We rent handling robots to factories that load machines and stack goods. Customers' staff are often new to robots, and every returned unit is refitted and sent out again.

1. We need a floor-mounted six-axis industrial robot arm, 1,500 a year, at a middle price.
2. It carries 30 kg at the tool flange and 35 kg of equipment on the arm, and reaches 2,033 mm from the base's turning axis to the wrist centre.
3. It serves the full circle round its base. The wrist bends at least 100° each way; the forearm and the tool each roll at least 300° each way.
4. The three main axes reach at least 110°/s and the three wrist axes 220°/s. Positions repeat within 0.2 mm.
5. It weighs 750 kg at most and can be lifted by one crane hook.
6. The tool face follows ISO 9409-1-100-6-M8. Our floor plates have six M20 bolts in three pairs, one pair at the front and the others 120° to each side. The bolts of a pair are 74 mm apart, and their middle lies 301 mm from the centre.
7. Our control cabinet has a connected load of 7.3 kVA at 400 V three-phase, and reaches the arm by one power cable and one data cable. The arm must hold its pose when the supply fails.
8. It works in dust and water jets, to IP65.
9. A full-speed run into the end of any axis's travel should cost only small replaceable parts.
10. A damaged cable set must be changed without splicing.

The maker should be an established machine builder with its own machining, turning, sheet-metal, welding and painting shops, foundries and forges on call, and suppliers for plastics, electronics, drives and hardware.

**Design reasoning**

**What the stretched arm asks of the shoulder**

I number the axes from the floor: A1 turns the column, A2 swings the link arm, A3 the forearm, and A4 to A6 are the wrist. The reach comes from 350 mm between A1 and A2, 850 mm of link arm, and a wrist centre 820 mm ahead of A3 and 145 mm above it: 350 + 850 + √(820² + 145²) = 2,033 mm.

A2 has the hardest job. Fully stretched, the flange is 850 + √(990² + 145²) = 1,851 mm from A2, so the payload takes 295 N × 1.85 m = 546 N m. The 35 kg on the forearm takes 345 N × 1.09 m = 376 N m. A 22 N m motor through 160:1 at 84% efficiency gives 2,950 N m continuously. That leaves 2,030 N m for the arm's own weight, and I estimate that the weight takes nearly all of it.

A balancing cylinder would give more reserve, but it adds a loaded service item to every rented unit. I leave it out and save weight beyond the shoulder instead.

**Where the wrist motors go**

Motors at the wrist would need no long shafts. But each weighs 8.4 kg, and moving three of them 0.8 m forward adds 25.2 × 9.81 × 0.8 = 198 N m at A2. Their cables would also have to roll with A4.

So all three sit behind the elbow and drive through nested steel tubes of 52, 37 and 25 mm outside diameter. The A6 motor drives the inner tube directly. The A4 and A5 motors stand 140 mm off the axis and drive by toothed belts. Their housings are 118 mm wide, so about 21 mm stays free between them and the middle one. No wire enters the wrist, and A4 and A6 can roll 350° each way.

**Six reducers that also carry the joints**

Repeating within 0.2 mm at 2,033 mm is 0.34 arcminutes at A1. I choose cycloidal reducers with built-in main bearings: they have little play, take shocks well and need a second joint bearing only at A5, where the hand is held on both sides. Planetary gears would need a low-play version and a large bearing beside them.

- A1 and A2: 160:1, 2,950 N m continuous and 7,400 N m peak. At 140 and 126°/s their motors turn at 3,730 and 3,360 rpm.
- A3: 129:1, held to the reducer's 1,900 N m. The payload at the flange takes 295 N × 1.0 m = 295 N m.
- A4 and A5: 79:1, 250 and 230 N m. With the load at the flange, 170 mm from A5, the payload takes 50 N m.
- A6: 59:1, 160 N m.

Each motor has a spring-applied brake. At A2 it holds 43 × 160 = 6,880 N m.

**Cast bodies, heavy below and light above**

The base and column are ductile iron. The link arm, arm housing, wrist fork and hand are aluminium A356, because their weight counts at A2. All are hollow sand castings. Welded bodies would need many fitted plates round the reducer seats, and die-casting tools for pieces this large don't pay at 1,500 a year. Sand casting asks for draft, cores that can be held and cleaned out, and 2 mm of stock on machined faces.

In the column, each motor's pilot is bored through from its reducer's side, so that both seats are cut in one clamping. In the link arm, both heads are open to the outside: they hold the core, and later let a wrench reach the 18 M12 screws of each joint. A hard steel ring spreads the pull of those screws over the aluminium.

Drum, band and connection box are laser-cut sheet. The forearm's shafts are tubes turned at their ends; those in the wrist are ground on their bearing journals.

**A wrist with two belts in one cheek**

The fork holds the hand between two cheeks. The long one carries the A5 and A6 belts side by side, and the A5 reducer sits at the short one. Bevel gears in the neck turn both drives by 90°, and another pair in the hand serves A6. The motor's 12 N m peak pulls a belt with 12 / 0.035 = 343 N.

The gears run in oil and the belts run dry, so lip seals and O-rings separate the two. Each belt has its own toothed idler on a slide. Splines let the fork slide on to the forearm's shafts.

**Stops for more than a full turn**

A fixed stop on A1 would leave a dead sector. Here a lug under the column tips a lever from one buffer to the other, which allows 370°.

Crush buffers take the overruns. My energy estimates, still to be tested, are 2.5 kJ at A1, 1.66 kJ at A2 and 0.77 kJ at A3. The buffers are rated for 2.7 kJ (110 kN over 25 mm), 1.75 kJ (70 kN over 25 mm) and 0.8 kJ (45 kN over 18 mm), so all three margins are under a tenth.

At A5 the hand's nose still clears the fork by 2 mm at 126°; metal meets metal just beyond. I estimate that an unbraked hit at full speed brings 209 J there, load and motor together. Buffers 20 mm long, set square on the fork's lid, would take only 77 J, which covers 60% of full speed, and a harder buffer would overload the reducer. So A5 has crush buffers 40 mm long of the same 11 kN, tilted by 36° so that the hand's nose meets them squarely at the end. They give way by 24 mm before metal meets metal: 11 × 24 = 264 J, a quarter above my estimate. The nose touches them at about 113°, so A5 works to ±112° and keeps the brief's 100° free.

**Cables in three looms**

The A1 motor stands on the turning axis, so cables can't rise there. They run in an energy chain between the base's tube and the drum, up to a bulkhead socket in the column's back. Two keyed plugs carry on from it: one for the column's motors, and one for the arm by way of the hollow link arm. Each loom is made and tested on a bench and changed alone. The conduits and their foot clamps open lengthwise.

Power and resolver plugs are coded differently. A board behind the base reads the six resolvers and sends their data down one cable.

**Order of assembly and service**

The column is built on a bench with its reducers, motors and moving chain end, then lowered on to the base and screwed from below. The link arm, forearm, wrist fork and hand follow, then boxes and cables. The front drum and band come off forward without lifting the robot, and the back pieces once the connection box is off; the drum's slides out sideways from behind the zeroing post. That opens the chain and the A1 buffers.

**Check against the brief**

- Volume: the processes suit 1,500 a year. Price: not costed; this needs quotes for reducers, motors and castings.
- Payload and arm load: to be tested, also with the load's centre beyond the flange, which raises the torques above. A2 has almost no continuous reserve at full stretch, so long holds there need a temperature check, and the torque of the arm's own weight must be worked out first: above 2,030 N m, A2 needs the balancing cylinder, or a stronger motor and reducer, as the present reducer is rated for only 3,100 N m. The tilting load on the main bearings must be confirmed with their supplier.
- Reach: met, 2,033 mm.
- Travel: met at A1 with 370° for the full circle, at A5 with ±112° for ±100°, and at A4 and A6 with ±350° for ±300°.
- Speed: the slowest main axis is laid out for 126°/s and the slowest wrist axis for 245°/s; to be tested under load.
- Repeatability: to be tested.
- Mass: met, 666 kg of the 750 kg allowed. The lift is to be tested. At 45° M12 eye bolts would hold only 240 kg each, so if two of them took the load, that would be 480 kg and the robot could fall. The three are therefore M16, which hold 500 kg each at 45°, so two of them hold 1,000 kg. But they share the load unevenly, so before release the lift must be tested in a set pose that puts no more than 500 kg on any one; until then, please let nobody lift a robot by them.
- Tool face and floor bolts: met, with six M8 on a 100 mm circle round a 63 mm recess, and three pairs of M20 holes at 120°, 74 mm apart and 301 mm out.
- Supply: one power and one data socket, met. The 7.3 kVA is to be tested on the heaviest cycle; the motors' ratings add up to 15.3 kW, so the controller must limit their joint draw.
- Holding without power: met by calculation, 6,880 N m of brake against about 2,950 N m at A2. The brakes also exceed the continuous torques of A3 (5,547 against 1,900 N m), A4 and A5 (553 against 250 and 230 N m) and A6 (413 against 160 N m).
- IP65: to be tested.
- Overruns: to be tested at A1, A2, A3 and A5; until A5 has passed, the wrist must be inspected after an unbraked hit. A4 and A6 have no stops, and no internal cable that could tear. Before the tests, the energies at A1, A2, A3 and A5 must be worked out with what motor and weight add during the crush; any above its buffer's rating calls for a larger buffer or less speed.
- Cable change: met, by three plugged looms.

Two more trade-offs remain. The thin walls of column and arm can't feed their heavy seats, so these need risers and chills, and the first castings an X-ray. A6 is zeroed by two engraved marks, while the other axes have sprung gauges.

design.py (build123d, millimetres) builds the pieces and their assembly, and ends with product, the parts list, where each made piece names the folder of its shop programs. Its other words: bodies: what moves as one, the first standing still; joins: how the copies of a body hold; joints: a tree, each at 0 in the pose drawn; holds_by: the pair that keeps a setting, or hand, or load; stops: copies that meet at the end of a range; couples: gears, screws, belts and cables; followers: pushed along until they touch; cables: drawn only; order: each copy with the way it comes from, and how far; show: about six seconds of the product at work; stands: false if it is held, hung or bolted down; mounted: what a wall, door or bench holds; pushed: stays until it is moved on; slings: cloth or cord fast to two bodies; yearly: how many are made in a year; spec: the ratings, loads, sizes and flows of such a product; drives: what moves each axis; tools: tool points with their payload. Part 1 of 6:

FILE: design.py
"""Six-axis industrial robot for 30 kg with an in-line wrist, 2033 reach."""

import math
from bisect import bisect
from collections import namedtuple
from functools import cache
from itertools import accumulate

from build123d import *


# ---------------------------------------------------------------- axes
SHOULDER_OUT, SHOULDER_UP = 350, 815
LINK_LENGTH = 850
ELBOW_OFFSET = 145
FOREARM_LENGTH = 820
HAND_LENGTH = 170

# ---------------------------------------------------------------- shop sizes
DRAFT = 1.5
STOCK = 2  # on cast faces that are machined
LEAD_IN = 0.5
WEB_HOLE = 50  # in the middle of each joint's wall
PRESS = 0.01  # interference on the diameter, k5 or N7
CUP_TIGHT, BUSH_TIGHT = 0.015, 0.05  # the same for drawn cups, N6, and for pressed bushes and pins
LIP = 0.6  # how far a seal's lip is stretched
SLIP = 0.04  # clearance of a shaft end or a key, off the shaft
BUSH_PLAY = 0.02  # the same of a sleeve or a locating bush
HUB_PLAY = 0.03  # of a keyed H7 bore
BOND = 0.08  # play that retaining compound fills
SQUEEZE = 0.2  # of a gasket 1 thick
PITCH = {3: 0.5, 4: 0.7, 5: 0.8, 6: 1, 8: 1.25, 10: 1.5, 12: 1.75, 14: 1.5, 16: 2, 23: 1, 25: 1.5, 27: 1}
TAP_DRILL = {3: 2.5, 4: 3.3, 5: 4.2, 6: 5, 8: 6.8, 10: 8.5, 12: 10.2, 14: 12.5, 16: 14}
CLEARANCE = {3: 3.4, 4: 4.5, 5: 5.5, 6: 6.6, 8: 9, 10: 11, 12: 13.5, 20: 22}
CAP_HEAD = {3: (5.5, 2.5), 4: (7, 3), 5: (8.5, 4), 6: (10, 5), 8: (13, 6), 10: (16, 8), 12: (18, 10)}  # ISO 4762: head, key
Dowel = namedtuple("Dowel", "d length")
BIG_DOWEL, SMALL_DOWEL, STOP_DOWEL = Dowel(10, 24), Dowel(8, 20), Dowel(20, 40)
DIAMOND_LAND, DIAMOND_TAPER = 1.5, 3  # a dowel beside a pilot or another dowel is a diamond pin: width of its lands, length of its lead-in

# ---------------------------------------------------------------- base
FOOT_R, FOOT_WAIST_R, FOOT_LOBE_ANGLE = 330, 290, 17
FOOT_T, FOOT_EDGE_T, FOOT_PAD_T, FOOT_PAD_FROM = 32, 19, 3, 255
FOOT_LOBES = (270, 30, 150)
BOLT_R, BOLT_SPACING, BOLT_SEAT_Z = 301, 74, 16
BOLT_POCKET = (124, 46)
LEDGE_W, LEDGE_Y = 270, 345
TUBE_R, TUBE_WALL = (172, 158), 25
BASE_PLATE_T = 24
COLLAR_T, COLLAR_TOP = 12, 50
SHEET_T = 1.9
DRUM_R, DRUM_TOP = 270, 348
BAND_R, BAND_Z = 278, (338, 478)
SHELL_SEAM, SHELL_GAP, SHELL_HOLE = 40, 0.4, 7  # drum and band each have a back piece: degrees from the rear to its seams, and of their gaps; screw holes
SHELL_SCREWS = {"front": (0, 46, 134, 180), "back": (54, 90, 126)}
DRUM_SCREW_Z, BAND_SCREW_Z = 41, 468
DRUM_WINDOW = (150, 120, 150)  # width, height, middle above the floor
BOX_T, BOX_W, BOX_Y, BOX_TOP, BOX_CLEAR_R = 3.04, 320, (228, 430), 300, DRUM_R + 3
BOX_FLOOR_SCREWS = [(x, y) for x in (-60, 60) for y in (290, 316)]
CLINCH_HOLE = 6.4  # self-clinching nut M5
BOX_LID_SCREWS, BOX_EAVE_SCREWS = [(412, 60)], [(y, 280) for y in (250, 290, 412)]
BOX_TAB, BOX_EAVE, BOX_SIDE_TOP = 34, (236, 420, 268), 292  # the lid has flanges at its back, and at its roof from y to y and down to z
CASE_SIZE, CASE_AT, CASE_WALL, CASE_LID_T = (110, 160, 72), (340, 180), 4, 8  # die-cast enclosures on the box's sides
CASE_SCREWS, CASE_LID_SCREWS, CASE_PORT_D = (60, 120), (94, 144), 44
HARNESSES, BUNDLE_R = (13, 12, 12, 12, 12), 11.5  # diameters for the wrist motors, A1, A2, A3 and the resolvers; the ring on which they lie
MOTOR_PORTS, EARTH_PORT, EARTH_WIRE_D = [(-7, -7), (-7, 7), (7, 7), (7, -7)], (0, -17), 4  # in the motor enclosure's grommet
BOARD_PORT = (-60, 20)  # above the enclosure's middle, diameter
CHAIN_R, CHAIN_W, CHAIN_WALL, CHAIN_LINK, CHAIN_BEND = 230, 44, 3, 40, 180  # the energy chain between tube and drum
CHAIN_ANGLES, CHAIN_SCREW_ANGLES, CHAIN_FOOT_SCREWS = (40, -68, 62), (60, 65), 24  # its fixed end, bend and moving end; the screws of its two brackets
CHAIN_SCREW_PORT = 12  # holes in the band over the screws of its moving end
SHELF_R, SHELF_HALF, SHELF_T, SHELF_RAMP = (220, 254), 60, 3.04, (15, 3, 20)  # the upper run glides on it: radii, degrees to each side of the rear; angle, bend radius and length of its ends
SHELF_TAB, SHELF_SCREWS = (33, (152, 93), (133, 97), 52), [(143, 106), (143, 138)]  # a tab leaves the inner edge at an angle, has two corners, and returns
LEVER_AT, LEVER_W, LEVER_T, LEVER_TIP = (168, 200), 56, 19.05, (264, 12)  # trailing stop of A1: y and z of its pivot, section, place and radius of its tip
LEVER_SWING, LEVER_REACH, LEVER_PIN = 13, 165, (22, 25, 32)  # to each side; from the pivot to the buffers; the pin's foot, journal and head
EAR_PLAN, EAR_LOW, EAR_FACED_R = [(140, 50, 10), (152, 140, 10), (134, 196, 10), (95, 196, 10), (95, 100, 10)], 308, 163  # cast ears behind those buffers; they carry the chain's shelf
POST_D, POST_TOP, POST_GRIP, POST_SPIGOT = 25, 475, 16, (20, 6)  # carries the zeroing notch of A1
DATA_PLUG_AT, PLUG_RISE = (28, 9), 9  # on the board
BOARD_SIZE, BOARD_SCREWS, BOARD_T, BOARD_RISE, BOARD_SHIFT = (80, 110), (70, 80), 1.6, 14, 9

# ---------------------------------------------------------------- rotating column
DISC_R, DISC_Z = 317, (480, 497)
DISC_LOBES = [(0, 255, 80), (-262, 10, 76)]  # x, y, radius
SKIRT_T, SKIRT_Z = 18, 458
HEAD_R, COLUMN_WALL, COLUMN_EDGE_R, FOOT_BLEND_R = 167, 12, 20, 10
COLUMN_SIDE = [(-186, 470, 20), (330, 455, 20), (-498, 195, 800), (-SHOULDER_OUT, SHOULDER_UP, HEAD_R)]  # y, z, radius
FLANK_Y = (-560, -460, -350, -240, -120, 0)
FLANKS = [  # z, y of the back, x of the left flank and of the right flank at each FLANK_Y
    (488, 262, (70, 80, 96, 135, 222, 262), (110, 140, 172, 208, 245, 262)),
    (616, 244, (64, 71, 80, 104, 175, 212), (101, 134, 178, 203, 223, 232)),
    (744, 230, (59, 64, 70, 83, 140, 172), (93, 124, 174, 192, 201, 203)),
    (872, 218, (53, 55, 57, 71, 118, 146), (87, 117, 164, 178, 181, 178)),
    (1000, 210, (40, 42, 44, 58, 100, 125), (84, 112, 152, 162, 162, 156))]
SHOULDER_FACE_X, SHOULDER_BOSS_R = -76, 158
MOTOR_POCKET_R, MOTOR_PAD_D, MOTOR_SEAT_GAP = 135, 240, 54
WELL = [(-56, -62, 60), (56, -42, 80), (41, 81, 95), (-21, 81, 95)]  # round corners: x, y, radius
FORK_PADS, FORK_PAD_X, FORK_PAD_Z, FORK_PAD_W = (-71, 58), 259, (597, 659), 28
EYE_PAD = (234, 78, 674)
EYE_TOP_X = 76
EYE_REAR = (-228, 180, 508)
SIDE_HOLES = [(1, -115, 667, 42), (-1, 105, 568, 50)]  # side, y, z, diameter
JUNCTION_PAD, JUNCTION_SIZE, JUNCTION_Z = (150, 263, 592), (104, 58, 40), 554  # pad: width, y, top
JUNCTION_WINDOW, JUNCTION_FLANGE = (108, 74, 15), (140, 80, 5)  # width, height, middle below the socket's: the cables under it pass too; the socket's flange
JUNCTION_PLUG, JUNCTION_NOSE, JUNCTION_LEADS_Y = (50, 47, 27), (42, 32, 12), 178  # width, length and x of its two plugs; their noses; where their leads leave
JUNCTION_SCREWS, JUNCTION_COVER_SCREWS, JUNCTION_COVER_Y = 126, 100, 320
HARNESS_HOLE = 44  # over the energy chain
STOP_LUG, STOP_LUG_Z, STOP_LUG_FLANK = (172, 203, 32), 432, 20  # under the disc's front, for the trailing stop: radii and width at its lower end; slope of its flanks
CUP_PORT_R = 110  # grease port behind the spur wheels of each main reducer
BUFFER_X, BUFFER_R, BUFFER_ANGLES, BUFFER_SETBACK = -124, 197, (153, -68), 15  # from upright, forward; each seat lies behind that ray
BUFFER_BRACKETS = [[(-20, -4, 4), (-10, -105, 10), (40, -100, 10), (20, -4, 4)], [(-20, -4, 4), (-18, -84, 6), (18, -84, 6), (20, -4, 4)]]  # round corners: across and along the buffer, radius
BRACKET_X = (-148, -62)
CLAMP_SCREWS = 68
CLAMP_AT = (-300, -10, 535)
CLAMP_FOOT_SCREWS, CLAMP_FOOT_T, CLAMP_REACH = 52, 8, {"column": 38, "link": 24}  # conduit clamps on feet: screws apart, foot, screws behind the middle

# ---------------------------------------------------------------- link arm
LINK_R, LINK_NECK, LINK_FACE_X, LINK_WALL = (153, 142), 106, -172, 16
LINK_BACK = [(-175, -264), (-80, -297), (20, -331), (112, -355), (223, -373), (364, -379), (504, -376), (625, -370), (735, -356), (825, -329), (920, -295), (1005, -266)]  # z, x
LINK_PARTING_X, LINK_EDGE_R, LUG_BLEND_R = -186, (10, 12), 8
LINK_POCKET_R, LINK_GRIP, LINK_SEAT_D = (124, 119), 24, 216
PRESSURE_RING, RING_T = (120, 214), 3.2  # bore, outside; ground thickness
LINK_LUG = (167, 227, 13, -98)  # radii, half angle, x of its end
LINK_PLATE = [(125, 80, 4), (173, 88, 8), (42, 117, 140), (173, 146, 8), (125, 154, 4)]  # round corners: distance, angle forward of upright, radius
LINK_BLOCK = (175, 233, 16, -94)  # below the elbow, half angle of its flanks, x of its end
LINK_BOSS = (8, 16, -248)  # on the upper head: height, radius, x of its end
LINK_CLAMP_R, LINK_EARTH_AT = 70, (40, 69)  # on the pressure rings

# ---------------------------------------------------------------- arm
ARM_FRONT, ARM_BACK, ARM_WALL, ARM_HALF_W = -430, 190, 13, 80
ARM_ROWS = [  # y, half width, bottom, top, radius below, radius above
    (-432, 88, -88, 88, 86, 86), (-402, 88, -88, 88, 86, 86), (-365, 81, -88, 89, 66, 70), (-325, 80, -92, 90, 36, 58),
    (-280, 80, -124, 91, 22, 52), (-200, 80, -192, 93, 20, 46), (-120, 80, -252, 95, 20, 42), (-60, 80, -276, 96, 20, 38),
    (10, 80, -282, 97, 20, 32), (90, 80, -266, 98, 20, 24), (150, 80, -236, 99, 20, 19), (192, 80, -214, 100, 18, 18)]
ELBOW_BOSS_R, ELBOW_BOSS_X = 163, -5
ELBOW_MOTOR_X, ELBOW_MOTOR_TURN, ELBOW_POCKET, ELBOW_MOTOR_WALL = 55, 25, (206, 24), 24
ELBOW_PORT_X, STOP_PAD_D = -42, 40  # the A3 reducer's rear grease port; the pad under the stop block
LOBE_X = 210
LOBE_ROOT = [(178, -62, 16), (178, 80, 16), (-30, 74, 16), (-20, 62, 18), (150, -58, 20)]  # y, z, radius
LOBE_TIP = [(178, -54, 16), (178, 74, 16), (72, 62, 16), (72, 40, 18), (156, -50, 20)]
SHAFT_BEARING_Y, SHAFT_BOSS = 124, (92, 18)  # face of the outer shaft's rear bearing; diameter and length of its boss
CROSS_HOLE = (-240, -64, 46)  # y, z, diameter
ACCESS_HOLES, ACCESS_D = [(LOBE_X, 135, 14), (-ARM_HALF_W, 146, 20)], 50
ARM_POSTS, ARM_POST_X, ARM_POST_TOP, ARM_POST_D = (-200, 160), 48, 116, 28
GAUGE_LUG = (-88, -72, 228, 204)  # x, x, tip and gauge below the elbow
PLATE_T = 15
PLATE_OUTLINE = [(-62, -196, 18), (62, -196, 18), (98, -88, -18), (192, -52, 18), (192, 74, 18), (-62, 82, 18)]  # x, z, radius
PLATE_SCREWS, PLATE_DOWELS, PLATE_LAND = [(-72, 72), (-72, -55), (50, 87)], [(-72, -25), (10, 88)], 66  # the land under the middle motor keeps the full thickness
MOTOR_SPACING, SIDE_MOTOR_ANGLE = 140, 6
MOTOR_SLIDE, MOTOR_SLIDE_T, MOTOR_SLIDE_SCREWS = (134, 152, 8), 7.94, (80, 133)  # under each of the two belted motors
MOTOR_SHIFT, PLATE_WINDOW = 3, (112, 112, 8)  # a slide's travel to each side, and the window under it
TENSION_WASHER = (5.3, 20, 1.5)  # on the motor plate's edge, under the screw that draws a slide outward
SLEEVE_CORNERS, SLEEVE_BORE_D, SLEEVE_WALL = [(116, -240, -64), (116, -130, -22), (122, -60, -4)], 33, 1.5  # the sleeved leads along the arm's side
CLIP_AT, CLIP_REACH, CLIP_T = 0.6, 30, 1.5  # their clip: share of the first straight, screw beside it, thickness
TUBES = {"A4": (52, 41, -405, 166), "A5": (37, 28, -352, 197), "A6": (25, 18, -317, 199)}  # outside, bore, front and rear y
TUBE_SOCKET, KEY_W, KEY_L = 30, 6, 22
END_FLOAT = 3  # between the shafts of the arm and what they slide on to: their stacks of lengths scatter by 1.3
Splines = namedtuple("Splines", "module teeth")
MOTOR_SPLINE, SPLINE_PLAY = Splines(1, 26), 0.03  # involute splines, 20 degrees
STUB_SPLINES, SPLINE_BUSHES = {"A5": Splines(1, 24), "A6": Splines(0.5, 20)}, {"A5": (32, 30), "A6": (19, 36)}  # of the wrist's stub shafts; outside and pressed length of their bushes
HUB_KEY_W, HUB_KEY_L, HUB_KEY_DEPTH = 4, 12, 2.5  # DIN 6885 for a shaft of 12; the thin tubes take it too
REAR_BELT_Y = {"A4": 147, "A5": 168}

# ---------------------------------------------------------------- wrist: y counts back from the wrist centre
FORK_BACK, FORK_WALL_Y, CROSS_Y, CROTCH_Y = 326, 308, 260, 130
FORK_ROWS = [  # y, left, right, half height, left and right radius
    (328, -68, 68, 68, 66, 66), (300, -72, 73, 72, 66, 50), (260, -76, 76, 74, 52, 34), (215, -80, 78, 75, 40, 32),
    (170, -74, 103, 75, 32, 34), (125, -62, 123, 75, 26, 28), (70, -44, 125, 75, 20, 22), (0, -40, 125, 75, 20, 22)]
FORK_ROOM = [(306, -52, 54, 55, 50, 50), (260, -52, 57, 60, 36, 36), (205, -52, 66, 61, 24, 28), (155, -52, 92, 61, 24, 24)]
CHEEK_X, CHEEK_FLOOR_X, THROAT_X = -98, -72, (-64, 101)
CHEEK_OUTLINE, CHEEK_RIM = [(0, 0, 62), (285, -41, 35), (285, 41, 35)], 13  # y, z, radius
THROAT_Y, THROAT_CORNER = 76, 30
CHEEK_ROOT = (175, 64)  # the long cheek is solid with the neck from the throat back to this y, and this far to each side
NOSE_ROOM, NOSE_ANGLE = 2, 126  # the throat's edges clear the hand's nose by this at that angle of A5, where a buffer is crushed
FACED_Y, FACED_R = 70, 40  # the face for the A5 reducer ends in its cutter's radius
CLUSTER_RECESS = (96, 119)  # diameter, x
CAP_X, CAP_D, CAP_T, CAP_GRIP, CAP_BORE, CAP_PCD = 71, 86, 6, 2.5, 68, 77
CAP_BOSS = (92, 16)  # diameter and depth of the boss round the cap's bore
LID_D, LID_BORE, LID_Y, LID_T, LID_SPIGOT, LID_PCD, LID_PLUG_X = 119, 104, 140, 8, 12, 112, 28
LID_BOSS = (80, 9)  # diameter and height; backs the tilted buffers
O_RINGS, RING_GROOVE = {"Lid": (100, 2), "Cap": (64, 2), "Sleeve": (60, 2)}, (1.6, 2.65)  # bore, cord; depth and width of a groove
CAP_RING_Z = -7
ROLL_PCD, ROLL_RING = 82, (62, 95)  # the fork's screws on the A4 reducer, and the steel ring under their heads
CENTRING_D, CENTRING_NOSE, CENTRING_DEPTH = 24, 22, 5  # bush between the short cheek and the A5 reducer
GAUGE_PORT_D = 32  # in the belt cover, over the zeroing cartridge
MARK_W, MARK_DEPTH, MARK_L = 1.2, 0.5, 8  # zero marks of A6
GASKET_T, COVER_X, COVER_T, COVER_RIM, COVER_EDGE_R, COVER_GRIP = 1, -128, 6, 18, 22, 9
COVER_SCREW_Y = (35, 110, 185, 260)
HAND_BARREL = [(-64, 54), (-40, 60), (30, 66), (52, 76), (85, 76)]  # x, radius
HAND_NOSE = [(10, 56), (80, 62), (98, 72), (124, 72)]  # forward, radius
HAND_X, HAND_FRONT, HAND_ROOM_D = (-62, 83), 122, 64
HAND_LEDGE = (2, 80, 36, 80)  # x, x, width, below the axis
NOTCH_R, NOTCH_LUG = 60, 8  # zeroing notch of A5, and the lug round it
SLEEVE_D, SLEEVE_FLANGE, SLEEVE_L, SLEEVE_PCD = 60, (88, 6), 38, 75
SHAFT_D, HOLLOW_D, HOLLOW_HEAD_D, HOLLOW_BORE, NOSE_D, STUB_D = 12, 25, 35, 14, 20, 30
WRIST_BELT_X = {"A6": -80, "A5": -100}
SLIDE_Y, SLIDE_SIZE, SLIDE_T = 158, (-18, 31, -7.5, 38), 8  # each of the wrist's belts has a slide; they stand back to back
SLIDE_SCREWS, SLIDE_TRAVEL, SLIDE_SLOT = 16, (-10, 3), 5.556
IDLER_AT, IDLER_TEETH, IDLER_HUB_D, IDLER_GRIP, SPACER_D = (22.5, 30), 30, 20, 13, 12  # on a slide
STUB_Y = {"A5": (293, 498), "A6": (275, 538)}
STUB_NECKS = {"A5": (455, 470, 21), "A6": (503, 515, 8.6)}  # run-out of the hob: ends, diameter
CIRCLIP_GROOVE, CIRCLIP_RELIEF = (11.5, 1.1), (19, 1.5)  # DIN 471 for a shaft of 12, and the room round it
GEAR_NOSE, TILT_SOCKET = 15, 20  # shaft ends: from the bevel gears' apex, and inside the A5 reducer
FLAT_DEPTH, FLAT_L = 0.5, 8  # under a set screw
FLANGE_D, FLANGE_PCD, FLANGE_RECESS, FLANGE_PIN = 125, 100, (63, 6), 8  # ISO 9409-1-100-6-M8

# ---------------------------------------------------------------- bought units
Gear = namedtuple("Gear", "spigot sunk flange flange_t body out_z out_d pilot pilot_t pcd screws m input_d ball spur")
MAIN_GEAR = Gear(270, 30, 316, 14, 272, 78, 236, 110, 8, 296, 24, 12, 30, 8, 18)
ELBOW_GEAR = Gear(262, 30, 314, 10, 266, 90, 230, 110, 8, 292, 24, 10, 30, 8, 18)
ROLL_GEAR = Gear(136, 14, 172, 23, 166, 64, 116, 60, 4, 152, 12, 6, 42, 4, 0)
TILT_GEAR = Gear(112, 38, 150, 10, 112, 18, 96, 0, 0, 134, 16, 6, 20, 3, 0)
TURN_GEAR = Gear(106, 48, 144, 12, 112, 20, 90, 40, 4, 134, 16, 5, 18, 3, 0)
PINION_SUNK, PINION_THREAD = 9, 19  # the screw that holds a pinion on its motor
GREASE_PORTS, GAUGE_PORT = (90, 150), 40  # on the main reducers' cases, backward from upright
MOTOR_CORD = 2  # O-ring round the main motors' pilots
TURN_SUNK = 7  # counterbores of the flange's through-bolts
RATIO = {"A1": 160, "A2": 160, "A3": 129, "A4": 79, "A5": 79, "A6": 59}
Motor = namedtuple("Motor", "width flange_t seams length cap cap_w knob pilot pilot_t pcd m shaft shaft_l key sockets")
MAIN_MOTOR = Motor(196, 16, (49, 123, 216), 262, 310, 162, 42, 180, 7, 215, 12, 28, 26, 0, ((0, 102, 186), (0, 85, 284)))
WRIST_MOTOR = Motor(118, 10, (34, 84, 132), 160, 190, 100, 34, 95, 3, 130, 8, 19, 58, 6, ((20, 63, 140), (-20, 63, 174)))
Mitre = namedtuple("Mitre", "module teeth face back hub screw")  # back of the hub and its set screw, from the apex
BIG_MITRE, SMALL_MITRE = Mitre(2, 32, 9, 52, 40, 42), Mitre(1.5, 26, 7, 32, 29, 27)
SPIRAL = 20  # at this angle the teeth's thrust presses each gear on its shim, whichever way it turns
SHIMS = {"Pinion shim": (12, 18, 1), "A5 pinion shim": (25, 35, 1), "A6 wheel shim": (20, 28, 2)}  # DIN 988; the thickness is picked to set each mesh
BIG_MOUNT = BIG_MITRE.back + SHIMS["Pinion shim"][2]
BELT_PITCH, BELT_W, PULLEY_W, REAR_TEETH, WRIST_TEETH = 5, 15, 19, 44, 44  # HTD 5M
BEARINGS = {"6801": (12, 21, 5), "6001": (12, 28, 8), "6201": (12, 32, 10), "6905": (25, 42, 9), "6205": (25, 52, 15), "6806": (30, 42, 7), "6807": (35, 47, 7),
            "6910": (50, 72, 12), "6812": (60, 78, 10)}
BEARING_SEATS = {code: (d + BOND, width) for code, (_, d, width) in BEARINGS.items()}  # bonded: warm aluminium would let go of a press fit
NEEDLE, NEEDLE_SEAL = (12, 16, 10), (12, 16, 3)  # HK1210, and the lip seal behind it
OIL_SEALS = {"Sleeve seal": (25, 42, 7), "Stub seal": (30, 40, 7), "Hand seal": (60, 80, 8)}
ELBOW_SEAL, SEAL_BOSS_D, SEAL_BORE = (50, 72, 8), 92, 66
PLUG_AXIS, PLUG_FROM, PLUG_TO, PLUG_THREAD, POWER_THREAD = 14, 26, 76, 23, 27  # angled connectors: M23, and M27 for the main motors' power
CODINGS = {"power": (1, 4), "signal": (3, 1.5)}  # count and width of the ribs in a socket: neither kind of plug enters the other's
PLUG_HEADINGS = {"Main": (180, 225, 0), "Wrist": (90, 90, 90)}  # degrees from the motor's x toward its shaft
CONDUIT_D, CONDUIT_ROOT, CONDUIT_BORE, CONDUIT_PITCH, CONDUIT_BEND = 52, 46, 43, 7, 62
LOWER_CONDUIT = [(-300, 6, 535), (-300, -46, 535), (-340, -115, 535), (-347, -180, 645), (-356, -314, 760)]  # each runs on into its clamp in the link arm
UPPER_CONDUIT = [(-388, -416, 1752), (-392, -590, 1746), (-96, -590, 1746)]
Buffer = namedtuple("Buffer", "d height m stud")
STOP_BUFFER, LEVER_BUFFER, WRIST_BUFFER, WRIST_BUFFER_Z = Buffer(40, 30, 8, 20), Buffer(50, 50, 12, 20), Buffer(28, 40, 8, 12), 32
SHOULDER_BUFFER = Buffer(45, 45, 8, 20)
GAUGE_HOLDER, GAUGE_SCREWS, GAUGE_PINS = (50, 22, 6), 34, {"Short": 16.5, "Long": 26.5}
STOP_BLOCKS = {"A2": (138, 163, 60, 34, 135), "A3": (135, 214, 84, 50, 75)}  # radii, width, height, angle forward of upright
BLOCK_BUFFER_R, BLOCK_BUFFER_ANGLE, BLOCK_DOWEL_R, BLOCK_DOWEL_IN = 192, 18, 196, 15  # of the A3 block; the faces of its buffers are radial, and its dowel lies on their line of force


# ================================================================ features
X, Y, Z = Vector(1, 0, 0), Vector(0, 1, 0), Vector(0, 0, 1)
CUT, CLIP = Mode.SUBTRACT, Mode.INTERSECT
Hole = namedtuple("Hole", "at d depth tap thread flat", defaults=(0, 0, False))  # at: its z points out of the mouth
Seat = namedtuple("Seat", "at steps cored over")  # steps: (diameter, depth); over: how much metal stands above its face


def sin(degrees):
    return math.sin(math.radians(degrees))


def cos(degrees):
    return math.cos(math.radians(degrees))


def tan(degrees):
    return math.tan(math.radians(degrees))


def polar(r, angle):
    return r * cos(angle), r * sin(angle)


def spigot(d):
    """Its diameter in a seat of d: the mean clearance of H8/h7 comes off, 0.04 on 60 and 0.07 on 270."""
    return d - round(0.011 * d ** (1 / 3), 2)


def at(point, way, x=None):
    """A place whose z points along way."""
    return Plane(Vector(point), x or (X if abs(Vector(way).X) < 1e-6 else Z.cross(way).cross(way) * -1), way).location


def up(z):
    return Pos(0, 0, z)


FLIP = Rot(180, 0, 0)


def ring(place, pcd, count, start=0):
    return [place * Rot(0, 0, start + k * 360 / count) * Pos(pcd / 2, 0) for k in range(count)]


def grid(place, size):
    return [place * Pos(i * size[0] / 2, j * size[1] / 2) for i in (-1, 1) for j in (-1, 1)]


def clusters(place, r, angles):
    """Three like groups, 120 degrees apart."""
    return [place * Rot(0, 0, k * 120 + a) * Pos(r, 0) for k in range(3) for a in angles]


def rod(d, z0, z1, place=Pos()):
    return place * Solid.make_cylinder(d / 2, abs(z1 - z0), Plane.XY.offset(min(z0, z1)))


def block(x0, x1, y0, y1, z0, z1):
    return Solid.make_box(x1 - x0, y1 - y0, z1 - z0, Plane((x0, y0, z0)))


def turned(points, place=Pos(), angle=360):
    """The section (radius, z) swept round z."""
    return place * Solid.revolve(Face(Wire.make_polygon([(r, 0, z) for r, z in points])), angle, Axis.Z)


def broken(points, size=LEAD_IN):
    """The same section, drawn anticlockwise, with its outside corners chamfered."""
    out = []
    for a, b, c in zip(points[-1:] + points[:-1], points, points[1:] + points[:1]):
        u, v = Vector(b) - Vector(a), Vector(c) - Vector(b)
        if b[0] > 0 and u.cross(v).Z > 0 and abs(u.dot(v)) < 1e-9 and min(u.length, v.length) > 2 * size:
            out += [tuple(Vector(b) - u.normalized() * size)[:2], tuple(Vector(b) + v.normalized() * size)[:2]]
        else:
            out.append(b)
    return out


def washer(bore, d, z0, z1, edge=0):
    points = [(bore / 2, z0), (d / 2, z0), (d / 2, z1), (bore / 2, z1)]
    return turned(broken(points, edge) if edge else points)


def wrap(circles, grow=0):
    """Round circles (u, v, radius; negative for a hollow corner), anticlockwise: each arc's start, middle, end and radius."""
    circles = [(u, v, r + grow) for u, v, r in circles]
    ways = [math.atan2(b[1] - a[1], b[0] - a[0]) - math.acos((a[2] - b[2]) / math.hypot(b[0] - a[0], b[1] - a[1])) for a, b in zip(circles, circles[1:] + circles[:1])]
    arcs = []
    for (u, v, r), a, b in zip(circles, ways[-1:] + ways[:-1], ways):
        sweep = (b - a) % math.tau if r > 0 else -((a - b) % math.tau)
        arcs.append((*[(u + r * math.cos(a + sweep * f), v + r * math.sin(a + sweep * f)) for f in (0, 0.5, 1)], r))
    return arcs


def outline(circles, grow=0):
    arcs, edges = wrap(circles, grow), []
    for arc, after in zip(arcs, arcs[1:] + arcs[:1]):
        edges += [Edge.make_three_point_arc(*arc[:3]), Edge.make_line(arc[2], after[0])]
    return Wire(edges)


def oblong(u0, u1, v0, v1, r):
    return [(u0 + r, v0 + r, r), (u1 - r, v0 + r, r), (u1 - r, v1 - r, r), (u0 + r, v1 - r, r)]


def centred(w, h, r):
    return oblong(-w / 2, w / 2, -h / 2, h / 2, r)


def prism(circles, z0, z1, place=Pos(), grow=0, draft=0):
    """The outline from z0 to z1, narrowing toward z1 by the draft."""
    if not draft:
        return place * Solid.extrude(up(z0) * Face(outline(circles, grow)), Z * (z1 - z0))
    return place * Solid.extrude_taper(up(z0) * Face(outline(circles, grow)) if z1 > z0 else -(up(z0) * Face(outline(circles, grow))), Z * (z1 - z0), draft)


def parted(circles, z0, parting, z1, place=Pos(), grow=0, draft=DRAFT):
    """The outline at the parting, with draft to both sides."""
    return prism(circles, parting, z0, place, grow, draft).fuse(prism(circles, parting, z1, place, grow, draft)).solid()


def boss(d, z0, z1, place=Pos(), draft=DRAFT):
    """A cast boss, d across at its end z1."""
    return turned([(0, z0), (d / 2 + abs(z1 - z0) * tan(draft), z0), (d / 2, z1), (0, z1)], place)


def even(rows, count):
    """Rows at even steps of their first column, on curves that never overshoot the given ones."""
    steps = [b[0] - a[0] for a, b in zip(rows, rows[1:])]
    rates = [[(v - u) / h for u, v in zip(a, b)] for a, b, h in zip(rows, rows[1:], steps)]
    slopes = [rates[0], *([2 * p * q / (p + q) if p * q > 0 else 0 for p, q in zip(a, b)] for a, b in zip(rates, rates[1:])), rates[-1]]
    marks, out = [abs(r[0] - rows[0][0]) for r in rows], []
    for i in range(count):
        s = i * marks[-1] / (count - 1)
        k = min(bisect(marks, s) - 1, len(steps) - 1)
        t, h = (s - marks[k]) / abs(steps[k]), steps[k]
        out.append([(1 + 2 * t) * (1 - t) ** 2 * a + t * (1 - t) ** 2 * h * p + t * t * (3 - 2 * t) * b + t * t * (t - 1) * h * q for a, b, p, q in zip(rows[k], rows[k + 1], slopes[k], slopes[k + 1])])
    return out


def rib_section(u0, u1, half, r0, r1, lean):
    """A rounded oblong from u0 to u1 whose ends lean in from v = 0, the parting."""
    lean = [min(lean, 0.5 * (half - r) / r) for r in (r0, r1)]
    edges = []
    for side in (1, -1):
        ends = []
        for u, way, r, k in ((u1, 1, r1, lean[1]), (u0, -1, r0, lean[0])):
            a = math.atan(k)
            centre = Vector(u - way * ((half - r) * k + r / math.cos(a)), side * (half - r))
            p, m, q = (centre + Vector(way * math.cos(t), side * math.sin(t)) * r for t in (a, (a + math.pi / 2) / 2, math.pi / 2))
            edges += [Edge.make_line((u, 0), p), Edge.make_three_point_arc(p, m, q)]
            ends.append(q)
        edges.append(Edge.make_line(*ends))
    return Wire.combine(edges)[0]


def tapped(places, m, thread, through=0):
    return [Hole(p, TAP_DRILL[m], through or thread + math.ceil(2 * PITCH[m]), m, thread) for p in places]


def bored(places, d, depth, flat=False):
    return [Hole(p, d, depth, flat=flat) for p in places]


def notch(place):
    return bored([place], 6, 1)


def dowel_holes(places, dowel):
    """Reamed H7, for half the dowel's length."""
    return bored(places, dowel.d, dowel.length / 2 + 2)


def dowel_seats(places, dowel):
    """The same, bored in the set-up that cuts the pilot beside them."""
    return [Seat(p, [(dowel.d, dowel.length / 2 + 2)], 0, 0) for p in places]


def hole_shape(h):
    point = 0 if h.flat else h.d / 2 / tan(59)
    thread = [(h.d / 2, -h.thread), (h.tap / 2, -h.thread)] if h.tap and h.thread < h.depth else [(h.tap / 2, -h.depth)] if h.tap else []
    return turned([(0, -h.depth - point), (h.d / 2, -h.depth), *thread, ((h.tap or h.d) / 2, LEAD_IN), (0, LEAD_IN)], h.at)


def seat_shape(s):
    """A face or a stepped bore; each bore has a lead-in."""
    points, top = [(0, s.over)], s.over
    for d, depth in s.steps:
        points += [(d / 2 + LEAD_IN, top), (d / 2, top - LEAD_IN)] if top <= 0 else [(d / 2, top)]
        points.append((d / 2, top := -depth))
    return turned(points + [(0, top)], s.at)


def machine(*features):
    """Cuts seats and holes from the part that is being built."""
    for group in features:
        add([seat_shape(f) if isinstance(f, Seat) else hole_shape(f) for f in group], mode=CUT)


def hexagon(across, z0, z1):
    return Solid.extrude(Face(Wire.make_polygon([(across / 2 / cos(30) * cos(a), across / 2 / cos(30) * sin(a), z0) for a in range(0, 360, 60)])), Z * (z1 - z0))


def spline_flanks(s, play=0):
    """The root, pitch and tip point of each flank, anticlockwise; a tooth stands on +x."""
    pitch = s.module * s.teeth / 2
    base = pitch * cos(20)
    involute = lambda r: math.tan(math.acos(min(base / r, 1))) - math.acos(min(base / r, 1))
    half = lambda r: (math.pi * s.module / 4 + play / 2) / pitch + involute(pitch) - involute(r)
    radii = [pitch + h * s.module for h in (-1.25, 0, 1.25)]
    return [[(r * math.cos(a := math.tau * k / s.teeth + side * half(r)), r * math.sin(a)) for r in radii[::-side]] for k in range(s.teeth) for side in (-1, 1)]


def splined(s, z0, z1, play=0):
    flanks = spline_flanks(s, play)
    edges = [e for a, b in zip(flanks, flanks[1:] + flanks[:1]) for e in (Edge.make_three_point_arc(*a), Edge.make_line(a[2], b[0]))]
    return Solid.extrude(up(z0) * Face(Wire(edges)), Z * (z1 - z0))


def spline_d(s):
    return s.module * (s.teeth + 2)


# ================================================================ places
LINK = Pos(0, -SHOULDER_OUT, SHOULDER_UP)
ARM = LINK * up(LINK_LENGTH + ELBOW_OFFSET)
WRIST = ARM * Pos(0, -FOREARM_LENGTH)
SIDE = Plane.YZ.location  # u along y, v along z, depth along x
ELBOW = up(-ELBOW_OFFSET)

A1_GEAR = at((0, 0, DISC_Z[0]), -Z, Y)  # each in the frame of the casting that holds its case
A2_GEAR = LINK * at((SHOULDER_FACE_X, 0, 0), -X, Z)
A3_GEAR = ELBOW * at((-ARM_HALF_W, 0, 0), -X, Z)
A4_GEAR = at((0, ARM_FRONT, 0), -Y, Z)
A5_GEAR = at((HAND_X[1], 0, 0), X, Z)
A6_GEAR = at((0, -HAND_FRONT, 0), -Y, Z)
BASE_TOP = DISC_Z[0] - MAIN_GEAR.out_z
A1_GAUGE = Rot(0, 0, -20) * Pos(0, DISC_R - 18, DISC_Z[1])
A4_GAUGE = Rot(0, 30, 0) * at((ROLL_GEAR.flange / 2 + 1, ARM_FRONT - ROLL_GEAR.flange_t / 2, 0), X, Z)

A1_MOTOR = at((0, 0, DISC_Z[0] + MOTOR_SEAT_GAP), -Z, -X)  # z along the shaft, the sockets on y
A2_MOTOR = LINK * at((SHOULDER_FACE_X + MOTOR_SEAT_GAP, 0, 0), -X, -Y)
A3_MOTOR = ELBOW * Rot(ELBOW_MOTOR_TURN, 0, 0) * at((ELBOW_MOTOR_X, 0, 0), -X, Y)
PLATE_BACK = ARM_BACK + PLATE_T
A4_MOTOR = at((0, PLATE_BACK, -MOTOR_SPACING), -Y, -Z)
A5_MOTOR = at((MOTOR_SPACING * cos(SIDE_MOTOR_ANGLE), PLATE_BACK, MOTOR_SPACING * sin(SIDE_MOTOR_ANGLE)), -Y, -X)
A6_MOTOR = at((0, PLATE_BACK, 0), -Y, X)


def case_ring(gear, place):
    return ring(place, gear.pcd, gear.screws, 180 / gear.screws)


def motor_ring(motor, place):
    return ring(place * FLIP, motor.pcd, 4, 45)


def pilot_steps(motor):
    """A main motor's pilot, under a recess that squeezes its O-ring by a quarter."""
    return [(motor.pilot + 2.6 * MOTOR_CORD, 0.75 * MOTOR_CORD), (motor.pilot, motor.pilot_t + 1)]


def main_clusters(place):
    return clusters(place, 96, (-14, 0, 14)) + clusters(place, 72, (-17, 0, 17))


def output_screws(gear, place):
    """Places on the output face, with their thread sizes."""
    if gear is ROLL_GEAR:
        return [(p, 8) for p in ring(place, ROLL_PCD, 8, 22.5)]
    if gear is TILT_GEAR:
        return [(p, 8) for p in clusters(place, 36, (-24, 0, 24))] + [(p, 6) for p in clusters(place, 23, (-15, 15))]
    if gear is TURN_GEAR:
        return [(p, 6) for p in clusters(place, 30, (-14, 14))]
    return [(p, 12) for p in main_clusters(place)]


def output_dowels(gear, place):
    """The pilot centres an output, and one dowel between its screws clocks it. The A5 reducer has none: its zeroing gauge looks at the hand itself."""
    if gear is ROLL_GEAR:
        return ring(place, ROLL_PCD, 1)
    return [] if gear is TILT_GEAR else clusters(place, 30 if gear is TURN_GEAR else 96, (60,))[:1]


def dowel_of(gear):
    return BIG_DOWEL if gear.spur else SMALL_DOWEL


def round_shell(r, z, angles=SHELL_SCREWS["front"] + SHELL_SCREWS["back"]):
    return [at((r * cos(a), r * sin(a), z), Vector(cos(a), sin(a)), Z) for a in angles]


def clamp_screws(place, reach):
    return [place * Pos(u * CLAMP_FOOT_SCREWS / 2, reach) for u in (-1, 1)]


def holder_screws(place):
    return [place * Pos(u * GAUGE_SCREWS / 2, 0) for u in (-1, 1)]


# ================================================================ base frame
BOLT_SEATS = [Rot(0, 0, a) * Pos(BOLT_R, 0, BOLT_SEAT_Z) * Rot(0, 0, 90) for a in FOOT_LOBES]
FOOT_BOLTS = [s * Pos(u * BOLT_SPACING / 2, 0) for s in BOLT_SEATS for u in (-1, 1)]
PILOT_RECESS = MAIN_GEAR.pilot_t + 2
BASE_GRIP = at((0, 0, BASE_TOP - BASE_PLATE_T), -Z, Y)
COLLAR_R = DRUM_R - SHEET_T - 0.1
POST = Pos(A1_GAUGE.position.X, A1_GAUGE.position.Y, FOOT_T)
CHAIN_FOOT = Rot(0, 0, CHAIN_ANGLES[0]) * Pos(CHAIN_R - CHAIN_W / 2 - 11, -10, FOOT_T)
CHAIN_FOOT_BOLTS = [CHAIN_FOOT * Pos(0, u * CHAIN_FOOT_SCREWS / 2) for u in (-1, 1)]
LEVER_PIVOT = at((0, *LEVER_AT), Y, Z)  # x runs up the lever
LEVER_ENDS = {u: LEVER_PIVOT * Rot(0, 0, u * LEVER_SWING) for u in (1, -1)}
EAR_FACE = LEVER_W / 2 + LEVER_BUFFER.height
EAR_SEATS = [end * at((LEVER_REACH, u * EAR_FACE, LEVER_T / 2), Y * -u, X) for u, end in LEVER_ENDS.items()]
PIN_SEAT = LEVER_PIVOT * up(-0.5)
CHAIN_LOW = FOOT_T + CHAIN_W / 2
CHAIN_HIGH = CHAIN_LOW + 2 * CHAIN_BEND
SHELF_Z = CHAIN_HIGH - CHAIN_W / 2 - SHELF_T - 0.46  # the chain settles on it
SHELF_BOLTS = [Pos(u * x, y) for u in (1, -1) for x, y in SHELF_SCREWS]
BASE_SEATS = [Seat(up(BASE_TOP), [(2 * TUBE_R[1] + 6, 0), (MAIN_GEAR.pilot, MAIN_GEAR.pilot_t + 1)], MAIN_GEAR.pilot - 6, STOCK + 1),
              Seat(BASE_GRIP, [(LINK_SEAT_D, 0)], MAIN_GEAR.pilot, STOCK + 1)]

BASE_HOLES = (bored([p * up(-BASE_PLATE_T) * FLIP for p in main_clusters(BASE_GRIP)], CLEARANCE[12], BASE_PLATE_T + 1) + bored([up(BASE_TOP - PILOT_RECESS)], WEB_HOLE, BASE_PLATE_T)
              + bored(FOOT_BOLTS, CLEARANCE[20], BOLT_SEAT_Z + 1) + bored(BOLT_SEATS, 20, BOLT_SEAT_Z + 1)
              + tapped(round_shell(COLLAR_R, DRUM_SCREW_Z) + CHAIN_FOOT_BOLTS + [up(SHELF_Z) * p for p in SHELF_BOLTS], 6, 12) + tapped([Pos(x, y, FOOT_T) for x, y in BOX_FLOOR_SCREWS], 8, 16)
              + bored([POST * up(FOOT_PAD_T - FOOT_T) * FLIP], 20, FOOT_T - FOOT_PAD_T - POST_GRIP, True) + bored([POST], CLEARANCE[12], POST_GRIP + 1)
              + tapped(EAR_SEATS, LEVER_BUFFER.m, LEVER_BUFFER.stud + 3))
BASE_DOWEL = dowel_seats([p * FLIP for p in output_dowels(MAIN_GEAR, A1_GEAR * up(MAIN_GEAR.out_z))], BIG_DOWEL)
BASE_REAMED = bored([PIN_SEAT], LEVER_PIN[0], TUBE_WALL + 5)
POST_SOCKET = Seat(POST, [(POST_SPIGOT[0], POST_SPIGOT[1] + 1)], 0, 0)


@cache
def base_casting():
    """The base frame as cast, and its core."""
    with BuildSketch() as plan:
        with BuildLine():
            for a in FOOT_LOBES:
                ThreePointArc(*(polar(FOOT_R, a + k * FOOT_LOBE_ANGLE) for k in (-1, 0, 1)))
                ThreePointArc(polar(FOOT_R, a + FOOT_LOBE_ANGLE), polar(FOOT_WAIST_R, a + 60), polar(FOOT_R, a + 120 - FOOT_LOBE_ANGLE))
        make_face()
        fillet(vertices(), 40)
    inside = COLLAR_R - COLLAR_T
    with BuildPart() as frame:
        add(Solid.extrude_taper(up(FOOT_PAD_T) * plan.face(), Z * FOOT_T, 2))
        add(turned([(0, 0), (FOOT_R + 1, 0), (FOOT_R + 1, FOOT_EDGE_T), (DRUM_R + 6, FOOT_T), (0, FOOT_T)]), mode=CLIP)
        for a in FOOT_LOBES:  # the three pads that it stands on
            add(Solid.extrude(up(-STOCK) * plan.face(), Z * (STOCK + FOOT_PAD_T)) & Rot(0, 0, a) * block(FOOT_PAD_FROM, FOOT_R + 1, -105, 105, -STOCK, FOOT_T))
        add(prism(oblong(-LEDGE_W / 2, LEDGE_W / 2, DRUM_R - 60, LEDGE_Y, 15), FOOT_PAD_T, FOOT_T + STOCK, draft=2))  # carries the connection box
        add(turned([(inside - 7, FOOT_T - 1), (COLLAR_R + STOCK + 1, FOOT_T - 1), (COLLAR_R + STOCK, COLLAR_TOP), (inside, COLLAR_TOP), (inside - 1, FOOT_T + 5)]))
        add(turned([(0, FOOT_T - 1), (TUBE_R[0] + 14, FOOT_T - 1), (TUBE_R[0] + 4, FOOT_T + 6), (TUBE_R[0], FOOT_T + 20), (TUBE_R[1], BASE_TOP + STOCK), (0, BASE_TOP + STOCK)]))
        add(prism(oblong(-22, 22, TUBE_R[1] - 8, PIN_SEAT.position.Y, 3), LEVER_AT[1] - 70, LEVER_AT[1] + LEVER_W / 2))  # flat for the pivot pin
        for u, end in LEVER_ENDS.items():
            add(prism([(u * x, y, r) for x, y, r in EAR_PLAN[::u]], EAR_LOW, SHELF_Z + STOCK) - end * block(0, LEVER_TIP[0], -EAR_FACE, EAR_FACE, -150, 150))
        add(boss(BASE_SEATS[0].cored - 1, STOCK, -PILOT_RECESS, up(BASE_TOP), 3), mode=CUT)
    ceiling, bore = BASE_TOP - BASE_PLATE_T - STOCK, TUBE_R[1] - TUBE_WALL
    room = turned([(0, 0), (TUBE_R[0] - TUBE_WALL, 0), (bore, ceiling - 10), (bore - 10, ceiling), (BASE_SEATS[1].cored / 2, ceiling), (BASE_SEATS[1].cored / 2 - 2, ceiling + 3), (0, ceiling + 3)])
    return frame.part, room


def make_base_frame():
    outer, room = base_casting()
    with BuildPart() as frame:
        add(outer)
        add(room, mode=CUT)
        split(bisect_by=Plane.XY)
        add(washer(2 * COLLAR_R, 2 * COLLAR_R + 30, FOOT_T, COLLAR_TOP + 1), mode=CUT)  # seat of the drum
        add(block(-LEDGE_W, LEDGE_W, 0, LEDGE_Y + 1, FOOT_T, COLLAR_TOP) - rod(2 * COLLAR_R + 10, 0, BASE_TOP), mode=CUT)
        add([prism(centred(*BOLT_POCKET, 20), 0, FOOT_T, s) for s in BOLT_SEATS], mode=CUT)
        add(washer(2 * EAR_FACED_R, 2 * COLLAR_R, SHELF_Z, BASE_TOP), mode=CUT)  # seat of the chain's shelf
        machine(BASE_SEATS, [POST_SOCKET], BASE_DOWEL, BASE_HOLES, BASE_REAMED)
    return frame.part


# An overrun of A1 at full speed and reach brings 2.5 kJ with the rotor. The crush buffer takes it at 110 kN over 25: that is 75 kN on the lug and 13 kN m at the reducer,
# which bears five times its rating. The lever then leans 22 degrees, and its tip still stands 24 above the lug's lower end. The drive's peak alone doesn't crush the buffer.
LEVER_FLAT = LEVER_REACH + LEVER_BUFFER.d / 2
LEVER_OUTLINE = [(0, 0, LEVER_W / 2), (LEVER_FLAT, -2, LEVER_W / 2 - 2), (LEVER_TIP[0], 0, LEVER_TIP[1]), (LEVER_FLAT, 2, LEVER_W / 2 - 2)]


def make_stop_lever():
    with BuildPart() as lever:  # the column's lug tips it over from one buffer to the other, so that A1 can pass a full turn
        add(prism(LEVER_OUTLINE, 0, LEVER_T))
        add(rod(LEVER_PIN[1], 0, LEVER_T), mode=CUT)
    return lever.part


SHELF_ENDS = [Rot(0, 0, 90 + u * SHELF_HALF) for u in (-1, 1)]


def shelf_tab():
    """The corners of the tab on +x."""
    return [polar(SHELF_R[0], SHELF_TAB[0]), *SHELF_TAB[1:3], polar(SHELF_R[0], SHELF_TAB[3])]


def make_chain_shelf():
    (inner, outer), (angle, radius, length) = SHELF_R, SHELF_RAMP
    with BuildPart() as shelf:  # it lies where the chain's bend never comes, and leaves 100 degrees of the upper run free at the most
        add(turned([(inner, 0), (outer, 0), (outer, SHELF_T), (inner, SHELF_T)], SHELF_ENDS[0], 2 * SHELF_HALF))
        for u, end in zip((1, -1), SHELF_ENDS):
            add(Solid.extrude(Face(Wire.make_polygon([(u * x, y) for x, y in [*shelf_tab(), polar(outer - 10, (SHELF_TAB[0] + SHELF_TAB[3]) / 2)]])), Z * SHELF_T))
            section = Face(Wire.make_polygon([(inner, 0, 0), (outer, 0, 0), (outer, 0, SHELF_T), (inner, 0, SHELF_T)]))
            bend = Axis((0, 0, -radius), X * u)
            add([end * Solid.revolve(section, angle, bend), end * Solid.extrude(section, Y * -u * length).rotate(bend, angle)])
        machine(bored([p * up(SHELF_T) for p in SHELF_BOLTS], CLEARANCE[6], SHELF_T + 1))
    return shelf.part


# ================================================================ rotating column
SKIRT_R = BAND_R - SHEET_T - 0.1
BUFFER_SEATS = [LINK * Rot(a, 0, 0) * at((BUFFER_X, 0, BUFFER_R), Y * (1 if a > 0 else -1), X) * up(-BUFFER_SETBACK) for a in BUFFER_ANGLES]
EYE_SEATS = [LINK * Pos(EYE_TOP_X, 0, HEAD_R - 3) * Rot(0, 0, 90), Pos(*EYE_PAD) * Rot(0, 0, 90), Pos(*EYE_REAR) * Rot(0, 0, 52)]
JUNCTION = at((0, JUNCTION_PAD[1], JUNCTION_Z), Y, X)
JUNCTION_MOUTH = JUNCTION * Pos(0, JUNCTION_WINDOW[2])
JUNCTION_BOLTS = [JUNCTION_MOUTH * Pos(u * JUNCTION_SCREWS / 2, 0) for u in (-1, 1)]
JUNCTION_COVER_BOLTS = [Pos(u * JUNCTION_COVER_SCREWS / 2, JUNCTION_PAD[1] - 11, JUNCTION_PAD[2]) for u in (-1, 1)]
HARNESS_PORT = at((0, CHAIN_R, DISC_Z[0]), -Z, Y)
COLUMN_CLAMP = Pos(*CLAMP_AT[:2], DISC_Z[1])
CLAMP_BOLTS = clamp_screws(COLUMN_CLAMP, CLAMP_REACH["column"])


def main_seats(gear, motor, face_d, over, pad_d):
    """The reducer's spigot on one side of a wall, the motor's pilot on the other. The pilot runs through, so that both are cut from the reducer's side."""
    return [Seat(gear, [(face_d, 0), (MAIN_GEAR.spigot, MAIN_GEAR.sunk + 2)], MAIN_GEAR.spigot - 6, over),
            Seat(motor * FLIP, [(pad_d, 0), pilot_steps(MAIN_MOTOR)[0], (MAIN_MOTOR.pilot, MOTOR_SEAT_GAP - MAIN_GEAR.sunk)], MAIN_MOTOR.pilot - 6, STOCK + 1)]


COLUMN_SEATS = main_seats(A1_GEAR, A1_MOTOR, MAIN_GEAR.flange + 24, STOCK + 1, 2 * MOTOR_POCKET_R) + main_seats(A2_GEAR, A2_MOTOR, MAIN_GEAR.flange + 12, 30, MOTOR_PAD_D + 4)
MOTOR_RECESS = MAIN_MOTOR.pilot_t + 3
A1_MOTOR_PAD = centred(MAIN_MOTOR.width + 4, MAIN_MOTOR.width + 4, 22)
CUP_PORTS = [motor * Pos(0, -CUP_PORT_R, below) * FLIP for motor, below in ((A1_MOTOR, 2), (A2_MOTOR, 0))]  # beside each motor; grease that goes in at a case's ports leaves here
COLUMN_HOLES = (tapped(case_ring(MAIN_GEAR, A1_GEAR) + case_ring(MAIN_GEAR, A2_GEAR), 12, 25)
                + tapped(motor_ring(MAIN_MOTOR, A1_MOTOR) + motor_ring(MAIN_MOTOR, A2_MOTOR), 12, 17, 19) + tapped(CUP_PORTS, 10, 11, 22)
                + bored([s * up(4) for s in EYE_SEATS[:2]], 37, 4, True) + tapped(EYE_SEATS[:2], 16, 28) + tapped(EYE_SEATS[2:], 16, 29, 30) + tapped(BUFFER_SEATS, 8, 25)
                + tapped([at((FORK_PAD_X, y, z), X) for y in FORK_PADS for z in FORK_PAD_Z], 12, 22)
                + tapped(JUNCTION_BOLTS + JUNCTION_COVER_BOLTS + round_shell(SKIRT_R, BAND_SCREW_Z), 6, 13)
                + tapped(CLAMP_BOLTS, 6, 12) + tapped(holder_screws(A1_GAUGE), 5, 11) + bored([A1_GAUGE], 11, 20) + bored([HARNESS_PORT], HARNESS_HOLE, 20)
                + bored(round_shell(SKIRT_R, BAND_SCREW_Z, CHAIN_SCREW_ANGLES), CLEARANCE[6], SKIRT_T + 1))


def flanks(wall):
    """The bell that gives the column its two flanks and its round back."""
    sections = []
    for z, back, left, right in FLANKS:
        points = [(wall - x, y) for x, y in zip(left, FLANK_Y)] + [((wall - left[-1]) * cos(45), (back - wall) * sin(45)), (0, back - wall)]
        points += [((right[-1] - wall) * cos(45), (back - wall) * sin(45))] + [(x - wall, y) for x, y in zip(right, FLANK_Y)][::-1]
        marks = [0, 1, 2, 3.1, 4.4, 5.6, 7.3, 9, 10.7, 12.4, 13.6, 14.8, 15.9, 17, 18]
        curve = Edge.make_spline([(x, y, z) for x, y in points], parameters=marks)
        sections.append(Wire([curve, Edge.make_line(curve @ 1, curve @ 0)]))
    return Solid.make_loft(sections)


def screw_bosses():
    """They keep the motors' screw holes out of the reducers' grease."""
    wall = MOTOR_SEAT_GAP - MAIN_GEAR.sunk
    return [boss(20, wall - 4, wall + 1, p * FLIP, 10) for motor in (A1_MOTOR, A2_MOTOR) for p in motor_ring(MAIN_MOTOR, motor)]


def stop_lug():
    near, far, width = STOP_LUG
    top, r = DISC_Z[0] + 6, 3
    root = width / 2 + (top - STOP_LUG_Z) * tan(STOP_LUG_FLANK)
    return prism([(r - width / 2, STOP_LUG_Z + r, r), (width / 2 - r, STOP_LUG_Z + r, r), (root - r, top, r), (r - root, top, r)], near, far, Plane.XZ.location)


@cache
def column_casting():
    """The rotating column as cast, and its core."""
    with BuildPart() as shell:
        add(parted(COLUMN_SIDE, -300, 0, 300, SIDE, draft=1))
        add(flanks(0), mode=CLIP)
        flank = max(shell.faces(), key=lambda f: f.area)
        fillet([e for e in flank.edges() if e.bounding_box().max.Z > FLANKS[0][0] + 1], COLUMN_EDGE_R)
    with BuildPart() as disc:
        with BuildSketch(Plane.XY.offset(DISC_Z[0])):
            Circle(DISC_R)
            for x, y, r in DISC_LOBES:
                with Locations((x, y)):
                    Circle(r)
            fillet([v for v in vertices() if abs(Vector(v).length - DISC_R) < 0.01 and v.X < DISC_R - 1], 80)
        extrude(amount=DISC_Z[1] - DISC_Z[0])
        fillet(disc.faces().sort_by(Axis.Z)[-1].edges(), 4)
    shoulder, seat_x = LINK * SIDE, SHOULDER_FACE_X + MOTOR_SEAT_GAP
    width, pad_y, pad_top = JUNCTION_PAD
    with BuildPart() as column:
        add(shell.part)
        add(disc.part)
        fillet(column.faces().filter_by(Plane.XY).filter_by_position(Axis.Z, DISC_Z[1] - 1, DISC_Z[1] + 1)[0].inner_wires()[0].edges(), FOOT_BLEND_R)
        add(block(-width / 2, width / 2, pad_y, DISC_R, DISC_Z[1], pad_top), mode=CUT)
        add(washer(2 * (SKIRT_R - SKIRT_T), 2 * (SKIRT_R + STOCK), SKIRT_Z - STOCK, DISC_Z[0] + 1))
        add(rod(MAIN_GEAR.flange + 16, DISC_Z[0] - STOCK, DISC_Z[0] + 1))
        add(stop_lug())
        add(boss(2 * SHOULDER_BOSS_R, -20, SHOULDER_FACE_X - STOCK, shoulder))
        for y in FORK_PADS:  # pads for fork pockets
            add(prism([(y, z, FORK_PAD_W / 2 + 2) for z in FORK_PAD_Z], 190, FORK_PAD_X, SIDE, draft=DRAFT))
        add(prism(oblong(EYE_PAD[1] - 26, EYE_PAD[1] + 24, EYE_PAD[2] - 44, EYE_PAD[2] + 3, 8), 180, FORK_PAD_X - 3, SIDE, draft=DRAFT))
        add(prism(oblong(-width / 2, width / 2, pad_y - 80, pad_y, 4), DISC_Z[0] + 4, pad_top))
        add(boss(38, DISC_Z[1] - EYE_REAR[2] - 4, 0, EYE_SEATS[2], 15))
        for seat, bracket in zip(BUFFER_SEATS, BUFFER_BRACKETS):
            add(prism(bracket, *(x - BUFFER_X for x in BRACKET_X), seat * SIDE))
    with BuildPart() as room:
        add(prism(COLUMN_SIDE, -300, 300, SIDE, -COLUMN_WALL))
        add(flanks(COLUMN_WALL + 2), mode=CLIP)
        add(block(-400, 400, -600, 400, 0, DISC_Z[1] + 2), mode=CUT)
        add(rod(2 * HEAD_R - 8, -100, seat_x + 6, shoulder), mode=CUT)  # wall between the A2 reducer and its motor
        add(rod(2 * MOTOR_POCKET_R + 22, 0, 300, shoulder), mode=CUT)
        add(rod(44, -40, 0, EYE_SEATS[0]), mode=CUT)  # solid iron for the top eye bolt's whole thread
        add(rod(2 * HEAD_R, 0, DISC_Z[0] + MOTOR_SEAT_GAP - 2), mode=CUT)
        add(prism(A1_MOTOR_PAD, 0, DISC_Z[0] + MOTOR_SEAT_GAP + STOCK), mode=CUT)
        add(prism(WELL, DISC_Z[0] + MOTOR_SEAT_GAP + 40, SHOULDER_UP + HEAD_R))
        for gear, motor in (COLUMN_SEATS[:2], COLUMN_SEATS[2:]):
            add([rod(gear.cored, -MAIN_GEAR.sunk - 3, 34, gear.at), rod(motor.cored, -MOTOR_RECESS, 9, motor.at)])
        add(screw_bosses(), mode=CUT)
        add(turned([(0, seat_x + STOCK), (MOTOR_PAD_D / 2, seat_x + STOCK), (MOTOR_PAD_D / 2 + 1, seat_x - 2), (MOTOR_POCKET_R - 3, seat_x - 2), (MOTOR_POCKET_R - 1, seat_x + 2), (MOTOR_POCKET_R + 1, 230), (0, 230)], shoulder))
        for side, y, z, d in SIDE_HOLES:
            add(rod(d, 170, 262, at((0, y, z), X * side)))
        add(prism(centred(*JUNCTION_WINDOW[:2], 6), -90, 4, JUNCTION_MOUTH))
        add(rod(HARNESS_HOLE - 2 * STOCK, SKIRT_Z, JUNCTION_Z, Pos(0, CHAIN_R)))
    return column.part, room.part


def make_rotating_column():
    outer, room = column_casting()
    with BuildPart() as column:
        add(outer)
        add(room, mode=CUT)
        add(washer(2 * (SKIRT_R - SKIRT_T - 1), 2 * SKIRT_R + 30, 0, SKIRT_Z), mode=CUT)
        add(washer(2 * SKIRT_R, 2 * SKIRT_R + 30, 0, DISC_Z[0]), mode=CUT)  # seat of the drum band
        machine(COLUMN_SEATS)
        add(screw_bosses())
        machine(COLUMN_HOLES)
    return column.part


# ================================================================ link arm
LINK_JOINTS = [at((SHOULDER_FACE_X - MAIN_GEAR.out_z, 0, 0), -X, -Z), at((-ARM_HALF_W - ELBOW_GEAR.out_z, 0, LINK_LENGTH), -X, Z)]  # x points away from the beam
RING_CLAMP = Pos(-LINK_CLAMP_R, 0) * Rot(0, 0, 90)
RING_BOLTS = [*clamp_screws(RING_CLAMP, CLAMP_REACH["link"]), Pos(*LINK_EARTH_AT)]  # of a conduit clamp, and of the earth wire
LINK_SEATS = ([Seat(j * FLIP, [(d, 0), (MAIN_GEAR.pilot, MAIN_GEAR.pilot_t + 1)], MAIN_GEAR.pilot - 6, STOCK + 1) for j, d in zip(LINK_JOINTS, (2 * LINK_R[0] - 16, 2 * LINK_R[1] + 6))]
              + [Seat(j * up(LINK_GRIP), [(LINK_SEAT_D, 0)], MAIN_GEAR.pilot, STOCK + 1) for j in LINK_JOINTS])
